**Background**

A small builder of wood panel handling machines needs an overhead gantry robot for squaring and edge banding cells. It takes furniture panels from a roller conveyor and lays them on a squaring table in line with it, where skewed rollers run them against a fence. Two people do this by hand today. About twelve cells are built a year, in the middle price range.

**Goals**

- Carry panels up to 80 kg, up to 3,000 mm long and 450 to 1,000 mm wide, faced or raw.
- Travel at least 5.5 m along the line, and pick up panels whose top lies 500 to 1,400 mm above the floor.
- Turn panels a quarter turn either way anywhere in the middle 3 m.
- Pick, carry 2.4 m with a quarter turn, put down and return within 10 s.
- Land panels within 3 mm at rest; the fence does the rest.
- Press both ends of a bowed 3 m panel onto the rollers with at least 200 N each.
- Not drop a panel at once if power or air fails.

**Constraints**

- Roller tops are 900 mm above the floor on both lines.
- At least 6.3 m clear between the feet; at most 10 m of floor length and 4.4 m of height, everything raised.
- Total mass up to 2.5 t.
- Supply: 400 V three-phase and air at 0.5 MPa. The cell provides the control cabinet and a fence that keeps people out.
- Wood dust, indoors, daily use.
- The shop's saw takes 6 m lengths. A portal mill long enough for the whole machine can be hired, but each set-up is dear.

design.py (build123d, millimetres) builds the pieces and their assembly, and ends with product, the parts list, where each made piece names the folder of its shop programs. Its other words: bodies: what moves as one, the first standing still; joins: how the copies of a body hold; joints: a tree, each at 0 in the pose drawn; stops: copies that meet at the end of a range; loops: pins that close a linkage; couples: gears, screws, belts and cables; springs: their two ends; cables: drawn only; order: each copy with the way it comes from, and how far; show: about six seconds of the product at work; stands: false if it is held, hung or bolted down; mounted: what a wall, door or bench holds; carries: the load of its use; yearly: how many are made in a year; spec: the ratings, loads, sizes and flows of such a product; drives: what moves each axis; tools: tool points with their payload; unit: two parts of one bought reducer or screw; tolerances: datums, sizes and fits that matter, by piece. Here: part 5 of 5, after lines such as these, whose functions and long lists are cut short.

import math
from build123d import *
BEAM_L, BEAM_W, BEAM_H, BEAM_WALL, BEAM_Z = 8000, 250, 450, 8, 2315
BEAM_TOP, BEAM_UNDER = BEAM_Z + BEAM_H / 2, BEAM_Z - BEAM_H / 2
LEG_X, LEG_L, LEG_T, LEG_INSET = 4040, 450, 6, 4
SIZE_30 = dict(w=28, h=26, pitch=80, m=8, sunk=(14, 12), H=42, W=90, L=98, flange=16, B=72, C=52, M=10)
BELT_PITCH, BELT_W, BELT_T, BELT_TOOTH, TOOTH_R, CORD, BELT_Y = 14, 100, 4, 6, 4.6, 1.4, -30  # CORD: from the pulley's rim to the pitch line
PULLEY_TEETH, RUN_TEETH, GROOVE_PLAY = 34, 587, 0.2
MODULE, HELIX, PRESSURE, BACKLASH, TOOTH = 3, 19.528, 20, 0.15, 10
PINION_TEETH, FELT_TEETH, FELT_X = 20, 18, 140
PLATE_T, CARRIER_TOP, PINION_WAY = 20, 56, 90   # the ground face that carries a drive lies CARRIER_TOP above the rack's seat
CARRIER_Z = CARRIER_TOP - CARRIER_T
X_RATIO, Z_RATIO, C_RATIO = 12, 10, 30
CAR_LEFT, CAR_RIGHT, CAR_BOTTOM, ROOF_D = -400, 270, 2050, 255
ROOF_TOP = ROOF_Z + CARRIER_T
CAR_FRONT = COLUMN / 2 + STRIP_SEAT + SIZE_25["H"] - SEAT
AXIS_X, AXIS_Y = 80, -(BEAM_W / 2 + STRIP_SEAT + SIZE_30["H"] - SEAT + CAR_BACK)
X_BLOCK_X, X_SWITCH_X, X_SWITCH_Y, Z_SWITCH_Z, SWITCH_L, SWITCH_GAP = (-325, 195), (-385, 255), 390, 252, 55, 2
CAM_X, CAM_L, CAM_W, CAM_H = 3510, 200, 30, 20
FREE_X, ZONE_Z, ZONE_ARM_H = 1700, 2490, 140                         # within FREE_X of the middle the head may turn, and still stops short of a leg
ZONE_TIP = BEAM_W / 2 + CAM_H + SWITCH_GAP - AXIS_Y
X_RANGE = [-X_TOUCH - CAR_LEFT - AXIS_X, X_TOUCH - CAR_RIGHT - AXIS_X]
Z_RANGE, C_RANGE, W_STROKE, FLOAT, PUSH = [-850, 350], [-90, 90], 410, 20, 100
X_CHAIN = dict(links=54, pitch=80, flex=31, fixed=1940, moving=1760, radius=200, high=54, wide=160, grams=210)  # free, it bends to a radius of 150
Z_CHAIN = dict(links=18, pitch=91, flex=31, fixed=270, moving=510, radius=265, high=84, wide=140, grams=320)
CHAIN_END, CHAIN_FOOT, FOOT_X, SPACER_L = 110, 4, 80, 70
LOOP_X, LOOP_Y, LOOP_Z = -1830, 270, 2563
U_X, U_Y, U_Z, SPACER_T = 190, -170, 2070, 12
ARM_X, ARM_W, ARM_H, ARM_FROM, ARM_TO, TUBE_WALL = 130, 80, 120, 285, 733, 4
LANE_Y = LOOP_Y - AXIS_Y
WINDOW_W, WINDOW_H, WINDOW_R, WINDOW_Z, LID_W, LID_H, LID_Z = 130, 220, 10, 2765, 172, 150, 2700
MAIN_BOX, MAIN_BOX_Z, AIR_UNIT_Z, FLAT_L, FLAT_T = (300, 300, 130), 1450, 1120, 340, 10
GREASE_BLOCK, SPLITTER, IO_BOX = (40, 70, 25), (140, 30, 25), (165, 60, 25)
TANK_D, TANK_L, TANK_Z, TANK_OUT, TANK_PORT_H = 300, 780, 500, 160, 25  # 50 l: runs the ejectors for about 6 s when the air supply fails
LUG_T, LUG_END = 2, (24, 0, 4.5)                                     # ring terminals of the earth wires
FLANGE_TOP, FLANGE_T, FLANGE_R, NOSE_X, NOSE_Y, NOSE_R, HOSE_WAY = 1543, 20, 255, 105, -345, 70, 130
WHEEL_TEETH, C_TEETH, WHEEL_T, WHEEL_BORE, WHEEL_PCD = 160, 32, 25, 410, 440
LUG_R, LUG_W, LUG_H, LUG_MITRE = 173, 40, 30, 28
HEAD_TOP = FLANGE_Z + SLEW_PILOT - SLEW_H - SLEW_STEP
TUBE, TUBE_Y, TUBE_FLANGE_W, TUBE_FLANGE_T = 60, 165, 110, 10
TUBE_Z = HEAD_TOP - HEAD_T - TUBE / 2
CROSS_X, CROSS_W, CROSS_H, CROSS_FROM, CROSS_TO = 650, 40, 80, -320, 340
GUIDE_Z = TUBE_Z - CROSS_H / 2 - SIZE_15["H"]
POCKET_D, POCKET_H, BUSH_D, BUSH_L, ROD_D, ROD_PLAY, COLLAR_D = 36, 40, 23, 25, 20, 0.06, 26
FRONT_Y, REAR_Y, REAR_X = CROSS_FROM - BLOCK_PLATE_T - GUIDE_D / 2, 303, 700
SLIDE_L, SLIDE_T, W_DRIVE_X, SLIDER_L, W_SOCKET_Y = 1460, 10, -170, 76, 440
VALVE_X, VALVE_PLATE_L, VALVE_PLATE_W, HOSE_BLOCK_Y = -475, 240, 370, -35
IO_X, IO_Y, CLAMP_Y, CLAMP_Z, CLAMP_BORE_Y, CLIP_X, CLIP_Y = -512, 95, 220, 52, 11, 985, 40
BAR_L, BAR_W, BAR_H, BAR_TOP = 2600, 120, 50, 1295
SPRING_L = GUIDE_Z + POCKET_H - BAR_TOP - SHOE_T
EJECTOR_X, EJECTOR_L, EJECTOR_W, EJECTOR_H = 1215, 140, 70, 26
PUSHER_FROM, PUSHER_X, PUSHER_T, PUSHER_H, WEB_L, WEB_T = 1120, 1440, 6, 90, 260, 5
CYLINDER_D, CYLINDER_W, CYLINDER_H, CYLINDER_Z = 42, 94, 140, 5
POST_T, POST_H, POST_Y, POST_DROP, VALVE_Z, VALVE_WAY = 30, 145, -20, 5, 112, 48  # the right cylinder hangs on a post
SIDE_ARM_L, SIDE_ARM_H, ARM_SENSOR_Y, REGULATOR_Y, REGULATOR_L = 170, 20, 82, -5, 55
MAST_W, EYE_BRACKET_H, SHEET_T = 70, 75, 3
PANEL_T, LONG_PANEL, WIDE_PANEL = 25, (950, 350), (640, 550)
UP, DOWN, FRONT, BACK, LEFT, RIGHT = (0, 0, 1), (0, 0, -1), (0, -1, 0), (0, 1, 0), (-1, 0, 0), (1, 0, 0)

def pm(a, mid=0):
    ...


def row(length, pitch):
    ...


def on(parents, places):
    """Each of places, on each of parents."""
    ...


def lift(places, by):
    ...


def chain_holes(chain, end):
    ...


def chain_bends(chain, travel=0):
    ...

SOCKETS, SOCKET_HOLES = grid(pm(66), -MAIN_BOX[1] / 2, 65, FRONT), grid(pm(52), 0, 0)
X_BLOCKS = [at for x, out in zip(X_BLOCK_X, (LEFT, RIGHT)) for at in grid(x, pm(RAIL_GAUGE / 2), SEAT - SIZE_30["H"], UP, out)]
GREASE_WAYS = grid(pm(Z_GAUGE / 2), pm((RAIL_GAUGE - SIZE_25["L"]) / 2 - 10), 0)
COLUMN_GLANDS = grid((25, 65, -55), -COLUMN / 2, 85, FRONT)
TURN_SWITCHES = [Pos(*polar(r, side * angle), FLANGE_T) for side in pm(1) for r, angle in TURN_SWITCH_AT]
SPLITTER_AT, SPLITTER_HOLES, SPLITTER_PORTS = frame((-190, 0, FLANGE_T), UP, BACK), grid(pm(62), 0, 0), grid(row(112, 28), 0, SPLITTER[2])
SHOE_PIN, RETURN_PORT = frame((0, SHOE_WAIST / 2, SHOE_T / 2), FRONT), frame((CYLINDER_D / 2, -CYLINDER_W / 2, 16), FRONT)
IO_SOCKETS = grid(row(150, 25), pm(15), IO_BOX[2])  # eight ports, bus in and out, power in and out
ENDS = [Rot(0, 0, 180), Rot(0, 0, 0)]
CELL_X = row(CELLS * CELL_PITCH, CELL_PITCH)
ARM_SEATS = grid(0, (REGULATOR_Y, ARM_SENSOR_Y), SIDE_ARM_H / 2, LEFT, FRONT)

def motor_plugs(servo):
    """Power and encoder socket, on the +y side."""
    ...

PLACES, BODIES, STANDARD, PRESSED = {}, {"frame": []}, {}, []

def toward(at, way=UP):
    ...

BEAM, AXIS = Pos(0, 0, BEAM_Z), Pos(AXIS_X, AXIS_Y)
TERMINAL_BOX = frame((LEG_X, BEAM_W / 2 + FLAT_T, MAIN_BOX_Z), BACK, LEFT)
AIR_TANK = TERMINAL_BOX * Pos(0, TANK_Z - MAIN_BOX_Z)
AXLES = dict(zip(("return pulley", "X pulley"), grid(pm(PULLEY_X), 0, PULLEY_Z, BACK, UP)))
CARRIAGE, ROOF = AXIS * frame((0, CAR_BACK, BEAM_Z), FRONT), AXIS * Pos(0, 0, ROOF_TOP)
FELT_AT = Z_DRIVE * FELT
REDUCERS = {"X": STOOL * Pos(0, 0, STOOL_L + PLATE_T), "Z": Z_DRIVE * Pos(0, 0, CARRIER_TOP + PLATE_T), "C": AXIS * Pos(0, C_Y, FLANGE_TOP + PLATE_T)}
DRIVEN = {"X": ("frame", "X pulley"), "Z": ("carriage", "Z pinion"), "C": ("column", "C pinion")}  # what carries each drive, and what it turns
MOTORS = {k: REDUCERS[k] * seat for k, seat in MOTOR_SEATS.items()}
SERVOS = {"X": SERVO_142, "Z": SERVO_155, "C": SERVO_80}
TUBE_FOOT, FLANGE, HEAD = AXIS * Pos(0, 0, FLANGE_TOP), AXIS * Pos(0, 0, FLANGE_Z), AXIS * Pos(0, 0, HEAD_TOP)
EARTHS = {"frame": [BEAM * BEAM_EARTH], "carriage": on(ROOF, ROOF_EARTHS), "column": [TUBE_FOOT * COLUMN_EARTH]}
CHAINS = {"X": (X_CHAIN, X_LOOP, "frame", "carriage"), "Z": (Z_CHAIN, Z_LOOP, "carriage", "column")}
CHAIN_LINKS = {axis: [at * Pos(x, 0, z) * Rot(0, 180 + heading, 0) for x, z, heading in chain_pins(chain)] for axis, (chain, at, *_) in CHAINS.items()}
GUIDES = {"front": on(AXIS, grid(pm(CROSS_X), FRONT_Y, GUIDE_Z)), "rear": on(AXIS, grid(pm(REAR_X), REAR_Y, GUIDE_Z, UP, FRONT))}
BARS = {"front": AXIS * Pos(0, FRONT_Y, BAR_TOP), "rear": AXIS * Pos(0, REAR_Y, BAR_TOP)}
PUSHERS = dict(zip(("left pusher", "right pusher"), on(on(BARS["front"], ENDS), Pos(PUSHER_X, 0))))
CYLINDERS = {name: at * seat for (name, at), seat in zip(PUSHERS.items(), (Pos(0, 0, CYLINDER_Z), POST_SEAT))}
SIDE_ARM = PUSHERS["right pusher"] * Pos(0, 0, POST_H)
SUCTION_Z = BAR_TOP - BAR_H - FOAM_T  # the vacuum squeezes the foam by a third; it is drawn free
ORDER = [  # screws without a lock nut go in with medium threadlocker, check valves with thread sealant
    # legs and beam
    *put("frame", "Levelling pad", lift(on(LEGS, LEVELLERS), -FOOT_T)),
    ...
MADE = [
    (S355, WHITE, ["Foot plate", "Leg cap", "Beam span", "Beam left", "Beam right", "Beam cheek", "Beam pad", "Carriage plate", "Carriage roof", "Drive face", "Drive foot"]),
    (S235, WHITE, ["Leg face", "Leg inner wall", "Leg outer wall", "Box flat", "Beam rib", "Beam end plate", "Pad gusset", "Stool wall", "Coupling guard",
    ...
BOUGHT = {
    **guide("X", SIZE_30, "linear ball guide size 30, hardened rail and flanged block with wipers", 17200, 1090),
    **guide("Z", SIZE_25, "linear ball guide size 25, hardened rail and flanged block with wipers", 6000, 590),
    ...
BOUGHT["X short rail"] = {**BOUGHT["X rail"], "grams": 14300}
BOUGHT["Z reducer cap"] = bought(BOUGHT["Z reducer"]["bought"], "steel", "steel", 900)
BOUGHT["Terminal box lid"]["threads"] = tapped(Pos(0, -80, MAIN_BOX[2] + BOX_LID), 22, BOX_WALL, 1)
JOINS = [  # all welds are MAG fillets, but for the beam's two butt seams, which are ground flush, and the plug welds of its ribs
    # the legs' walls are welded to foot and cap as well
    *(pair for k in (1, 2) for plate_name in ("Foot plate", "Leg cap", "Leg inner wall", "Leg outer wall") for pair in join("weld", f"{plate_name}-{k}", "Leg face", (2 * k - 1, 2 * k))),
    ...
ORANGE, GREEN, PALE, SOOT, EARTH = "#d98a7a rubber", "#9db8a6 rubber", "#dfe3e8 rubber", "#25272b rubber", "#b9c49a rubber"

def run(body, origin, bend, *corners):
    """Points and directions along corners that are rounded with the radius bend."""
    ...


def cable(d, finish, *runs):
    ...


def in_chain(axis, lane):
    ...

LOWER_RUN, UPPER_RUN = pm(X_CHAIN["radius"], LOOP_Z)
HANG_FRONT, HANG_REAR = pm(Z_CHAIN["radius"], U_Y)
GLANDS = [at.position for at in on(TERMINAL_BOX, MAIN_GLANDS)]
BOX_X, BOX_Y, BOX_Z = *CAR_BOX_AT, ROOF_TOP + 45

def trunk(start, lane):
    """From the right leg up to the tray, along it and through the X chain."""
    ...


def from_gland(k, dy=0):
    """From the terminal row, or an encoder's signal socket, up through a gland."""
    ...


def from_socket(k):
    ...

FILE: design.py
def off_chain(lane, turn_x):
    return [(LOOP_X + X_CHAIN["moving"] + FOOT_X - AXIS_X, LANE_Y + lane, UPPER_RUN), (turn_x, LANE_Y + lane, UPPER_RUN)]


def loop_back(lane, x):
    """Out of the X chain, in a loop down onto the arm, and forward."""
    return [*off_chain(lane, x - 60), (x, LANE_Y + 55, 2822), (x, 745, 2822), (x, 745, 2744), (x, 500, 2744)]


def plug(axis, k):
    return tuple((AXIS.inverse() * MOTORS[axis] * motor_plugs(SERVOS[axis])[k]).position)


def x_motor_cable(k, d, finish, gland):
    (x, y, _), end = GLANDS[gland], (MOTORS["X"] * motor_plugs(SERVOS["X"])[k]).position
    return cable(d, finish, run("frame", Pos(), 70, *from_gland(gland), (x, y, 1950), (x, 420, 2000), (end.X, end.Y, 2200), tuple(end)))


def z_motor_cable(k, d, finish, gland, lane, turn_x, y, side_x):
    x, _, z = plug("Z", k)
    return cable(d, finish, trunk(from_gland(gland), lane),
                 run("carriage", AXIS, 45, *off_chain(lane, turn_x), (turn_x, y, 2775), (side_x, y, 2775), (side_x, 200, 2670), (side_x, 60, 2620),
                     (x, -170, 2620), (x, -170, z), plug("Z", k)))


def into_z_chain(lane):
    return [(U_X + lane, HANG_REAR, UPPER_RUN - 40), (U_X + lane, HANG_REAR, U_Z + Z_CHAIN["fixed"] + FOOT_X)]


def arch(lane):
    """From the Z chain's moving end over to the window."""
    x = U_X + lane
    return run("column", AXIS, 170, (x, HANG_FRONT, U_Z + Z_CHAIN["moving"] + 50), (x, HANG_FRONT, 2880), (x, -130, 2850))


def through_window(lane, *rest):
    sleeve = lane if abs(lane) < 30 else math.copysign(19, lane)
    x, y = U_X + sleeve, sleeve - 15
    return [*in_chain("Z", -lane), *arch(sleeve), *run("column", AXIS, 45, (x, -110, 2848), (x, y, 2835), (25, y, 2825), *rest)]


def c_motor_cable(k, d, finish, gland, lane, turn_x, z_lane):
    x, _, z = (AXIS.inverse() * TUBE_FOOT * COLUMN_GLANDS[k]).position
    end = plug("C", k)
    return cable(d, finish, trunk(from_gland(gland), lane), run("carriage", AXIS, 110, *off_chain(lane, turn_x), (turn_x, 330, UPPER_RUN), *into_z_chain(z_lane)),
                 through_window(z_lane, (x, z_lane - 15, z), (x, -172, z), (end[0], -172, end[2]), end))


def switch_cable(k, *rest):
    x, z = BOX_X - 25 + (-4.2, 0, 4.2)[k % 3], BOX_Z + (-2.2, 2.2)[k // 3]
    return cable(4, SOOT, run("carriage", AXIS, 14, (x, BOX_Y - 22, z), (x, 222, z), *rest))


def x_switch_end(k):
    return [(X_SWITCH_X[k], X_SWITCH_Y, z) for z in (2650, BEAM_TOP + CAM_H + SWITCH_GAP + SWITCH_L)]

def turn_switch_lead(k, port):
    """Round the column's left side to the splitter."""
    x, y, _ = TURN_SWITCHES[k].position
    end, z = (AXIS.inverse() * FLANGE * SPLITTER_AT * SPLITTER_PORTS[port] * Pos(0, 0, 8)).position, FLANGE_TOP + 95
    return cable(4, SOOT, run("column", AXIS, 20, (x, y, HEAD_TOP + LUG_H + SWITCH_GAP + SWITCH_L), (x, y, z - 40), (-130, y, z - 40), (end.X, end.Y * 1.8, z), (end.X, end.Y, z), tuple(end)))


def grease_line(k, *rest):
    """From the distributor, behind the carriage plate."""
    x, y = CAR_LEFT + 25 + GREASE_BLOCK[0] / 2, 100 + row(64, 8)[k]
    return cable(4, PALE, run("carriage", CARRIAGE, 12, (x, y, -20), (x + 20 + 5 * min(k, 7 - k), y, -20), (x + 20 + 5 * min(k, 7 - k), rest[0][1], -20), *rest))


def to_x_block(k, block):
    x, y, z = (X_BLOCKS[block] * Pos(SIZE_30["L"] / 2 + 10, 0, (SIZE_30["H"] + SIZE_30["h"]) / 2)).position
    return grease_line(k, (x, 0.72 * y, -14), (x, 0.9 * y, z), (x, y, z))


def to_z_block(k, way):
    x, y, _ = GREASE_WAYS[way].position
    return grease_line(k, (x, y, -20 - 6 * (x > 0)), (x, y, PLATE_T + 3))


def earth_end(body, k=0):
    """The last 40 mm of an earth wire."""
    return [tuple(((Pos() if body == "frame" else AXIS.inverse()) * EARTHS[body][k] * Pos(x, 0) * Pos(LUG_END)).position) for x in (40, 0)]


def to_bar(which, side, start, dy, *rest):
    """To the front bar past the cross member; to the rear bar through its clamp and in one free arc, high over the guide block, with slack for the whole stroke."""
    if which == "rear":
        y, z = CLAMP_Y + (CLAMP_BORE_Y + dy - 9 if dy else -CLAMP_BORE_Y), TUBE_Z + CROSS_H / 2 + CLAMP_Z
        past, arc = [(side * 545, 150 + dy, z), (side * 560, y, z), (side * (CROSS_X + 20), y, z)], [(side * 900, REAR_Y - 25 + dy, 1590)]
    else:
        past = [(600 - dy, -110, 1395), (600 - dy, -285 - dy, 1390), (690, -285 - dy, 1385)] if side > 0 else [(dy - 470, -150, 1530), (dy - 470, -245, 1530), (dy - 470, -260 - dy, 1340), (-690, -270 - dy, 1335)]
        arc = [(side * 790, -290 - dy, 1370 + side * 30), (side * 1010, FRONT_Y - dy, 1480)]
    return run("head", AXIS, 30, *start, *past) + run(f"{which} bar", AXIS, 190, *arc, *rest)


def to_ejector(d, which, side, start, port, dy):
    x, y = side * (EJECTOR_X + 38), (FRONT_Y if which == "front" else REAR_Y) + side * port
    return cable(d, SOOT, to_bar(which, side, start, dy, (x, y, 1480 if which == "front" else 1610), (x, y, BAR_TOP + EJECTOR_H + 10)))


def valve_end(side, dy):
    """The free end of a pusher's valve."""
    return tuple((AXIS.inverse() * list(CYLINDERS.values())[side > 0] * Pos(-85, dy, VALVE_Z)).position)


def to_pusher_valve(side, start):
    _, y, z = end = valve_end(side, -6)
    return cable(4, SOOT, to_bar("front", side, start, 12, (side * 1200, y, 1480), (side * 1290, y, z), end))


def to_rear_switch(side, start):
    """With the hose to the bar, back along it through the clip, and up to the guide block."""
    y, z = REAR_Y + CLIP_Y - 12, BAR_TOP + 6
    return cable(4, SOOT, to_bar("rear", side, start, 11.5, (side * 1240, y - 20, 1605), (side * 1240, y, 1400)),
                 run("rear bar", AXIS, 30, (side * 1200, y, 1345), (side * 1140, y, 1335), (side * 1080, y, z), (side * 800, y, z), (side * 780, y, z + 50)),
                 run("slide", AXIS, 20, (side * 770, REAR_Y - 28, 1450), (side * 770, REAR_Y - 28, 1490), (side * (REAR_X + 15), REAR_Y - 28, 1490)))


def block_port(k, out):
    """Where a hose meets the hose block: in on its face; out to the front below, and to the rear above."""
    x, y, z = CROSS_X - CROSS_W / 2, pm(12, HOSE_BLOCK_Y)[k], TUBE_Z + CROSS_H / 4
    return [(x - 13, y, pm(15, z)[k]), (x - 13, y, (1395, 1530)[k])] if out else [(x - 130, y + 25, z), (x - 70, y, z), (x - 33, y, z)]


def io_lead(side, k):
    """Straight up from a socket of the front (-1) or rear (1) module, for the length of its M12 plug and more."""
    x, y, z = (Pos(IO_X, side * IO_Y, TUBE_Z - TUBE / 2 + 8) * IO_SOCKETS[k]).position
    return [(x, y, z), (x, y, z + 70 + k)]


def across(y):
    """Tied along the head's tubes, under its plate, to the right side."""
    return [(-432, 1.1 * y, 1520), (-418, y, TUBE_Z), (480, y, TUBE_Z)]


def valve_port(k):
    x = VALVE_X + 25 + row(6 * 22, 22)[k]
    return [(x, 20 - 40 * (k % 2), TUBE_Z - TUBE / 2 + 64), (x, 20 - 40 * (k % 2), 1530)]


def pusher_hoses():
    """From each front ejector to its pusher's valve; on the right through the regulator."""
    left, right = [[(side * (EJECTOR_X + 38), FRONT_Y + side * 20, z) for z in (BAR_TOP + EJECTOR_H + 10, high)] for side, high in ((-1, valve_end(-1, 6)[2]), (1, 1380))]
    inlet, outlet = [[tuple((AXIS.inverse() * SIDE_ARM * ARM_SEATS[0] * Pos(x * side, y, z)).position) for x, y, z in ((12, 27, 18), (12, 50, 18), (26, 50, 62), (26, -15, 95))] for side in pm(1)]
    x, y, z = end = valve_end(1, 6)
    return [cable(6, finish, run("front bar", AXIS, 20, *way))
            for finish, way in ((SOOT, [*left, valve_end(-1, 6)]), (SOOT, [*right, *inlet[::-1]]), (PALE, [*outlet[:3], (x - 60, y, z + 45), (x - 60, y, z), end]))]


Z_FELT = tuple((AXIS.inverse() * FELT_AT * Pos(0, 0, CARRIER_Z + 15)).position)
W_SOCKET_Z, Z_SWITCH_END = TUBE_Z - TUBE / 2 - 16, CAR_FRONT - SWITCH_GAP + SWITCH_L
CABLES = [
    x_motor_cable(0, 13, ORANGE, 1), z_motor_cable(1, 13, ORANGE, 2, -41, 65, 425, -275),
    x_motor_cable(1, 8, GREEN, 4), z_motor_cable(0, 8, GREEN, 5, 0, 90, 412, -290),
    c_motor_cable(0, 10, ORANGE, 3, -27, 115, -27), c_motor_cable(1, 8, GREEN, 6, 10, 135, -11),
    # fieldbus and 24 V: to the carriage, and on to the head
    cable(9, PALE, trunk(from_gland(7), 33), run("carriage", AXIS, 38, *loop_back(33, 125), (BOX_X, 490, 2735), (BOX_X, 490, BOX_Z), (BOX_X, BOX_Y + 22, BOX_Z))),
    cable(6, GREEN, run("frame", Pos(), 20, *from_socket(7), tuple(GLANDS[7] + Vector(0, 0, 15)))),  # its bus pairs
    cable(9, PALE, run("carriage", AXIS, 45, (BOX_X + 25, BOX_Y - 22, BOX_Z), (BOX_X + 25, 195, BOX_Z), (U_X + 11, 195, BOX_Z), (U_X + 11, HANG_REAR, BOX_Z - 20), into_z_chain(11)[1]),
          through_window(11, (25, -4, 1700)), run("head", AXIS, 35, (0, 15, 1530), (0, 15, TUBE_Z - 10), (VALVE_X + 100, 15, TUBE_Z - 10))),
    *(cable(d, PALE, run("head", AXIS, 22, (VALVE_X - 70, y, TUBE_Z - TUBE / 2 + 70), (VALVE_X - 70, y, 1555), *io_lead(-1, k)[::-1])) for d, y, k in ((6, -30, 8), (7, 0, 10))),
    *(cable(d, PALE, run("head", AXIS, 22, *io_lead(-1, k + 1), *io_lead(1, k)[::-1])) for d, k in ((6, 8), (7, 10))),
    # spacing servo: power and bus
    cable(9, PALE, trunk(from_gland(8), 24), run("carriage", AXIS, 38, *loop_back(24, 150)), run("carriage", AXIS, 110, (150, 330, UPPER_RUN), *into_z_chain(-39)),
          through_window(-39, (25, -34, 1700)),
          run("head", AXIS, 35, (20, 0, 1530), (20, 0, W_SOCKET_Z), (-75, 60, W_SOCKET_Z), (-75, W_SOCKET_Y, W_SOCKET_Z), (W_DRIVE_X + 40, W_SOCKET_Y, W_SOCKET_Z))),
    cable(6, GREEN, run("head", AXIS, 22, *io_lead(1, 9), *across(120)[:2], (-270, 120, W_SOCKET_Z), (-270, W_SOCKET_Y, W_SOCKET_Z), (W_DRIVE_X - 40, W_SOCKET_Y, W_SOCKET_Z))),
    # earth
    cable(6, EARTH, run("frame", Pos(), 25, *from_gland(9, -3), (GLANDS[9].X, 150, 1900), (3600, 150, 1950), (3600, 150, BEAM_UNDER + 10), *earth_end("frame"))),
    cable(6, EARTH, trunk(from_gland(9, 3), 42),
          run("carriage", AXIS, 25, *off_chain(42, 147), (147, 500, UPPER_RUN), (147, 460, 2742), (U_X, 394, 2742), *earth_end("carriage"))),
    cable(6, EARTH, run("carriage", AXIS, 25, *earth_end("carriage", 1)[::-1], (U_X, HANG_REAR, ROOF_TOP + 5), into_z_chain(0)[1]),
          through_window(0, (-60, -15, 2825), *earth_end("column"))),
    # air
    cable(12, PALE, run("frame", AIR_TANK, 45, (80, TANK_L / 2 + TANK_PORT_H, TANK_OUT), (80, 475, TANK_OUT), (190, 500, 38),
                        (190, AIR_UNIT_Z - TANK_Z, 38), (90, AIR_UNIT_Z - TANK_Z, 38))),  # from the tank to the service unit
    cable(12, PALE, trunk([(LEG_X + 90, 173, AIR_UNIT_Z), (LEG_X + 190, 173, AIR_UNIT_Z), (LEG_X + 190, 173, 1850)], 53),
          run("carriage", AXIS, 38, *loop_back(53, 175)), run("carriage", AXIS, 110, (175, 330, UPPER_RUN), *into_z_chain(27)), in_chain("Z", -27), arch(27),
          run("column", AXIS, 50, (U_X + 27, -110, 2848), (U_X + 27, 25, 2835), (123, 25, 2810), (123, 25, LID_Z + 20))),
    cable(12, PALE, run("column", AXIS, 45, (85, 25, LID_Z - 5), (0, 25, LID_Z - 5), (0, -15, 1700)),
          run("head", AXIS, 40, (0, -15, 1530), (0, -15, TUBE_Z - 10), (VALVE_X + 100, -15, TUBE_Z - 10))),
    # two corrugated sleeves over the arch
    *(cable(28, "#4a4e55 rubber", arch(lane), run("column", AXIS, 85, (U_X + lane, -125, 2849), (U_X + lane, lane - 15, 2835), (70, lane - 15, 2828))) for lane in pm(19)),
    # in and from the terminal box: sockets, stop button, pressure switch
    *(cable(20, SOOT, run("frame", TERMINAL_BOX, 0, (at.position.X, -22, 65), tuple(at.position))) for at in SOCKETS),
    cable(5, SOOT, run("frame", TERMINAL_BOX, 20, (0, -22, 60), (0, -80, 60), (0, -80, 93))),
    cable(6, SOOT, run("frame", Pos(), 20, from_gland(0)[0], (GLANDS[0].X, GLANDS[0].Y, 1660), (3860, 190, 1660), (3860, 190, AIR_UNIT_Z + 22), (LEG_X - 98, 190, AIR_UNIT_Z + 22))),
    # limit switches, grease lines, lubricator and its oil line
    *(switch_cable(k, (x, 200, 2632), (x, 200, 2580), *way, (x, 230, BEAM_Z + dz), (0, 230, BEAM_Z + dz), (0, Z_SWITCH_END, BEAM_Z + dz))
      for k, x, dz, way in ((1, -22.5, Z_SWITCH_Z, []), (2, -17.5, -Z_SWITCH_Z, [(-16, 177, 2555), (-16, 177, 2075)]))),
    switch_cable(0, (-70, 215, 2670), (-70, 315, 2616), (-160, 315, 2616), (-170, X_SWITCH_Y, 2616), (-300, X_SWITCH_Y, 2616), (-345, X_SWITCH_Y, 2650), *x_switch_end(0)),
    switch_cable(4, (80, 215, 2625), (80, 580, 2625), (80, 580, ZONE_Z), (ARM_X, 580, ZONE_Z), (ARM_X, ZONE_TIP + SWITCH_L, ZONE_Z)),
    *(turn_switch_lead(k, port) for k, port in enumerate((1, 0, 2, 3))),
    cable(7, SOOT, run("carriage", AXIS, 25, (BOX_X + 25, BOX_Y - 15, BOX_Z + 27), (BOX_X + 25, BOX_Y - 15, BOX_Z + 50), (BOX_X + 25, 195, BOX_Z + 50), (U_X + 39, 195, BOX_Z + 50),
                       (U_X + 39, HANG_REAR, BOX_Z + 30), into_z_chain(39)[1]),
          through_window(39, (-55, 4, 2500), (-55, 4, 1628), (-55, -172, 1628), (-190, -172, 1556), (-190, -SPLITTER[0] / 2, 1556))),
    *(to_x_block(k, block) for block, k in enumerate((0, 7, 1, 6))), *(to_z_block(k, way) for way, k in enumerate((2, 5, 3, 4))),
    switch_cable(5, (20, 170, 2622), (255, 170, 2622), (255, 310, 2616), (255, 345, 2650), *x_switch_end(1)),
    switch_cable(3, (-75, 222, 2650), (-75, 330, 2620), (-307, 330, 2620)),
    cable(6, SOOT, run("carriage", AXIS, 20, (-360, 295, 2625), (-360, 110, 2625), (-345, 60, 2400)),
          run("carriage", AXIS, 70, (-340, -60, 2300), (-330, -170, 2110), (Z_FELT[0], -190, 2110), (Z_FELT[0], -170, Z_FELT[2]), Z_FELT)),
    # head: a hose and a lead to each ejector, and on to the pushers
    *(cable(10, PALE, run("head", AXIS, 60, (VALVE_X + 100, y / 2, TUBE_Z), (-200, y, TUBE_Z), (200, y, TUBE_Z), (380, y / 6 - 15, TUBE_Z + 10), *block_port(k, False))) for k, y in enumerate(pm(88))),
    to_ejector(8, "front", -1, valve_port(1), -20, 0), to_ejector(8, "rear", -1, valve_port(0), -20, 0),
    to_ejector(8, "front", 1, block_port(0, True), -20, 0), to_ejector(8, "rear", 1, block_port(1, True), -20, 0),
    to_ejector(5, "front", -1, io_lead(-1, 2), 0, 7), to_ejector(5, "rear", -1, io_lead(1, 1), 0, 7),
    to_ejector(5, "front", 1, io_lead(-1, 7) + across(-102), 0, 7), to_ejector(5, "rear", 1, io_lead(1, 6) + across(102), 0, 7),
    to_pusher_valve(-1, io_lead(-1, 4)), to_pusher_valve(1, io_lead(-1, 5) + across(-110)), *pusher_hoses(),
    *(cable(6, SOOT, run("front bar", at, 20, (-42, -16, VALVE_Z), (-42, -85, VALVE_Z), *(tuple((RETURN_PORT * Pos(0, 0, z)).position) for z in (38, 14))))
      for at in CYLINDERS.values()),
    # contact switches and panel sensors
    *(cable(4, SOOT, run("head", AXIS, 15, *io_lead(-1, k), *way, (side * 610, -280, 1505), (28 + side * CROSS_X, -310, 1490), (28 + side * CROSS_X, FRONT_Y + 15, 1490)))
      for side, k, way in ((-1, 0, []), (1, 3, [*across(-118), (560, -118, 1505)]))),
    to_rear_switch(-1, io_lead(1, 3)), to_rear_switch(1, io_lead(1, 7) + across(110)),
    *(cable(5, SOOT, run("head", AXIS, 25, *io_lead(-1, k), (x, -250, 1505), (x + 20, -270, 1400)), run("front bar", BARS["front"], 25, (x + 40, 70, 50), (x + 60, 66, 4), *rest))
      for k, x, rest in ((1, -500, [(-80, 66, 4), (0, -20, 120), (0, -89, 120), (0, -89, EYE_BRACKET_H + 12)]),
                         (6, -485, [(800, 66, 6), *((CLIP_X + dx, CLIP_Y - 12, 6) for dx in pm(40)), (1100, 66, 6), (1330, 66, 4), (1385, ARM_SENSOR_Y, 60),
                                    (1385, ARM_SENSOR_Y, 222), (PUSHER_X - 12, ARM_SENSOR_Y, 222), (PUSHER_X - 12, ARM_SENSOR_Y, POST_H + SIDE_ARM_H / 2 + 42)]))),
]


# ---------------------------------------------------------------- product
def hinge(name, carrier, at):
    return {"name": name, "type": "hinge", "on": carrier, "moves": name, "at": list(at.position), "axis": toward(at)}


def slide(name, carrier, moves, at, axis, limits):
    return {"name": name, "type": "slide", "on": carrier, "moves": moves, "at": list(at.position), "axis": list(axis), "range": limits}


def chain_hinges(axis):
    chain, _, fixed, _ = CHAINS[axis]
    return [{**hinge(f"{axis} link {k + 1}", f"{axis} link {k}" if k else fixed, at * Rot(-90, 0, 0)), "range": [-bend, chain["flex"] - bend], "limp": True}
            for k, (at, bend) in enumerate(zip(CHAIN_LINKS[axis], chain_bends(chain)))]


DROP = SUCTION_Z - PANEL_T - 900  # down to the tops of the rollers
CYCLE = [("Z", -DROP, 0, 0.7), ("Z", DROP + 200, 0.7, 0.9), ("C", 90, 1.1, 1.6), ("X", -2400, 1.4, 2.1), ("Z", -DROP - 200, 3.3, 0.9), ("Z", DROP, 4.2, 0.6),
         ("X", 2400, 4.6, 2.1), ("C", -90, 5.4, 1.6), ("W", -125, 5, 2),
         *((name, by, start, 0.6) for name in PUSHERS for by, start in ((PUSH, 4.2), (-PUSH, 4.9)))]


def show_steps(tick=0.1):
    for k in range(1, round(max(start + seconds for *_, start, seconds in CYCLE) / tick) + 1):
        pose = {name: 0 for name, *_ in CYCLE}
        for name, by, start, seconds in CYCLE:
            pose[name] += by * math.sin(math.pi / 2 * min(max((k * tick - start) / seconds, 0), 1)) ** 2
        links = {f"{axis} link {n}": now - drawn for axis, (chain, *_) in CHAINS.items()
                 for n, (now, drawn) in enumerate(zip(chain_bends(chain, pose[axis]), chain_bends(chain)), 1)}
        yield {"move": {**pose, **links}, "seconds": tick, "steady": True}


FLOATS = (("front", "head", 3, 5), ("rear", "slide", 1, 7))  # bar, what carries it, its first guide block and end washer

product = {
    "name": "Gantry panel handling robot",
    "yearly": 12,
    "pieces": {**{name: {"folder": name.lower().replace(" ", "_"), "material": material, "finish": finish} for material, finish, names in MADE for name in names},
               **BOUGHT, **{name: {"bought": standard} for name, standard in STANDARD.items()}},
    "bodies": BODIES,
    "joins": JOINS,
    "joints": [
        slide("X", "frame", "carriage", CARRIAGE, RIGHT, X_RANGE),  # beyond the zone cams the stop circuit lets it run only with the head crosswise
        slide("Z", "carriage", "column", AXIS * BEAM, UP, Z_RANGE),
        {**hinge("C", "column", HEAD), "moves": "head", "range": C_RANGE},
        slide("W", "head", "slide", AXIS * Pos(0, REAR_Y, GUIDE_Z), BACK, [-W_STROKE, 0]),  # the whole stroke is run with empty bars
        *(slide(f"{which} float", carrier, f"{which} bar", BARS[which], UP, [0, FLOAT]) for which, carrier, *_ in FLOATS),
        *(slide(name, "front bar", name, at * Pos(CYLINDER_D / 2, 0), DOWN, [0, PUSH]) for name, at in CYLINDERS.items()),
        *(hinge(wheel, carrier, AXLES.get(wheel, REDUCERS[axis])) for axis, (carrier, wheel) in DRIVEN.items()),
        *(hinge(f"{axis} rotor", carrier, MOTORS[axis]) for axis, (carrier, _) in DRIVEN.items()),
        hinge("return pulley", "frame", AXLES["return pulley"]), hinge("Z felt", "carriage", FELT_AT),
        *chain_hinges("X"), *chain_hinges("Z"),
    ],
    "loops": [{"between": [f"{axis} link {chain['links'] + 1}", moving], "at": list(screw.position), "axis": toward(screw)}  # the screws of each chain's moving end
              for axis, (chain, at, _, moving) in CHAINS.items() for screw in lift(on(at, chain_holes(chain, "moving")), CHAIN_FOOT / 2)[::3]],
    "stops": [
        *({"joint": "X", "at": end, "between": [f"Striker-{k}", f"X buffer-{k}"]} for k, end in enumerate(X_RANGE, 1)),
        *({"joint": "Z", "at": end, "between": [f"Stop block-{k}", f"Stop buffer-{k}"]} for k, end in enumerate(Z_RANGE, 1)),
        *({"joint": "W", "at": end, "between": ["Spacing slider-1", "Spacing axis-1"]} for end in (-W_STROKE, 0)),
        *({"joint": f"{which} float", "at": 0, "between": [f"End washer-{washer}", f"Guide block-{block}"]} for which, _, block, washer in FLOATS),
        *({"joint": f"{which} float", "at": FLOAT, "between": [f"Float rod-{washer - 4}", f"Guide block-{block}"]} for which, _, block, washer in FLOATS),
        *({"joint": name, "at": end, "between": [f"Pusher ram-{k}", f"Pusher cylinder-{k}"]} for k, name in enumerate(PUSHERS, 1) for end in (0, PUSH)),
    ],
    "couples": [
        {"follows": "X pulley", "drive": "X", "ratio": 360 / (PULLEY_TEETH * BELT_PITCH), "between": ["Pulley-2", "Belt grip-2"], "belt": "Belt-1"},
        {"follows": "return pulley", "drive": "X pulley", "ratio": 1, "between": ["Pulley-1", "Pulley-2"], "belt": "Belt-1"},
        {"follows": "Z pinion", "drive": "Z", "ratio": 360 / (PINION_TEETH * TOOTH), "between": ["Rack pinion-1", "Rack-1"], "unit": True},
        {"follows": "Z felt", "drive": "Z", "ratio": 360 / (FELT_TEETH * TOOTH), "between": ["Felt pinion-1", "Rack-1"]},
        {"follows": "C pinion", "drive": "C", "ratio": -WHEEL_TEETH / C_TEETH, "between": ["C pinion-1", "Ring gear-1"]},
        *({"follows": f"{axis} rotor", "drive": DRIVEN[axis][1], "ratio": ratio, "between": [f"{axis} reducer input-1", f"{axis} reducer output-1"], "unit": True}
          for axis, ratio in (("X", X_RATIO), ("Z", Z_RATIO), ("C", C_RATIO))),
    ],
    "drives": [
        {"joint": "X", "by": ["X motor-1", "X motor rotor-1"], "rated": 1430, "peak": 3600, "speed": 1880, "brake": True},   # 9.55 Nm x 12 x 0.95 / 75.8 mm
        {"joint": "Z", "by": ["Z motor-1", "Z motor rotor-1"], "rated": 4690, "peak": 9400, "speed": 970, "brake": True},    # 15.9 Nm x 10 x 0.94 / 31.8 mm
        {"joint": "C", "by": ["C motor-1", "C motor rotor-1"], "rated": 320, "peak": 800, "speed": 90, "brake": True},       # 2.4 Nm x 150 x 0.9
        {"joint": "W", "by": ["Spacing axis-1", "Spacing slider-1"], "rated": 300, "peak": 600, "speed": 100},
        *({"joint": name, "by": [f"Pusher cylinder-{k}", f"Pusher ram-{k}"], "rated": 245, "peak": 245, "speed": 300} for k, name in enumerate(PUSHERS, 1)),
    ],
    "tools": [{"on": "Head plate-1", "at": [AXIS_X, AXIS_Y, SUCTION_Z], "payload_kg": 80}],
    "springs": [{"copy": f"Float spring-{2 * i + k}", "from": [f"{which} bar", list((at * Pos(0, 0, POCKET_H - SPRING_L)).position)], "to": [carrier, list((at * Pos(0, 0, POCKET_H)).position)]}
                for i, (which, carrier, *_) in enumerate(FLOATS) for k, at in enumerate(GUIDES[which], 1)],
    "cables": CABLES,
    "order": ORDER,
    "show": list(show_steps()),
    "tolerances": {"together": [["Carriage roof", "Carriage plate"], ["Beam pad", "Leg cap"]]},
    "stands": False,
    "mounted": [f"{name}-{k + 1}" for name in ("Anchor rod M20x70", "Levelling pad") for k in range(len(PLACES[name]))],  # the pads only lie on the floor, in the grout
    "carries": [{"on": ["Front suction bar-1", "Rear suction bar-1"], "newtons": 800}],
    "spec": {"grams": 2122000, "volts": 400,
             # the four suction zones; their 0.6 bar is below the atmosphere
             "flows": [{"of": "air", "bar": 0.6, "in": list((zone * Pos(BAR_L / 4 + CELL_X[0], 0, -BAR_H)).position),
                        "out": list((zone * Pos(EJECTOR_X, EJECTOR_W / 2 - 3, 14)).position), "bore": 3} for zone in on(list(BARS.values()), ENDS)]},
}
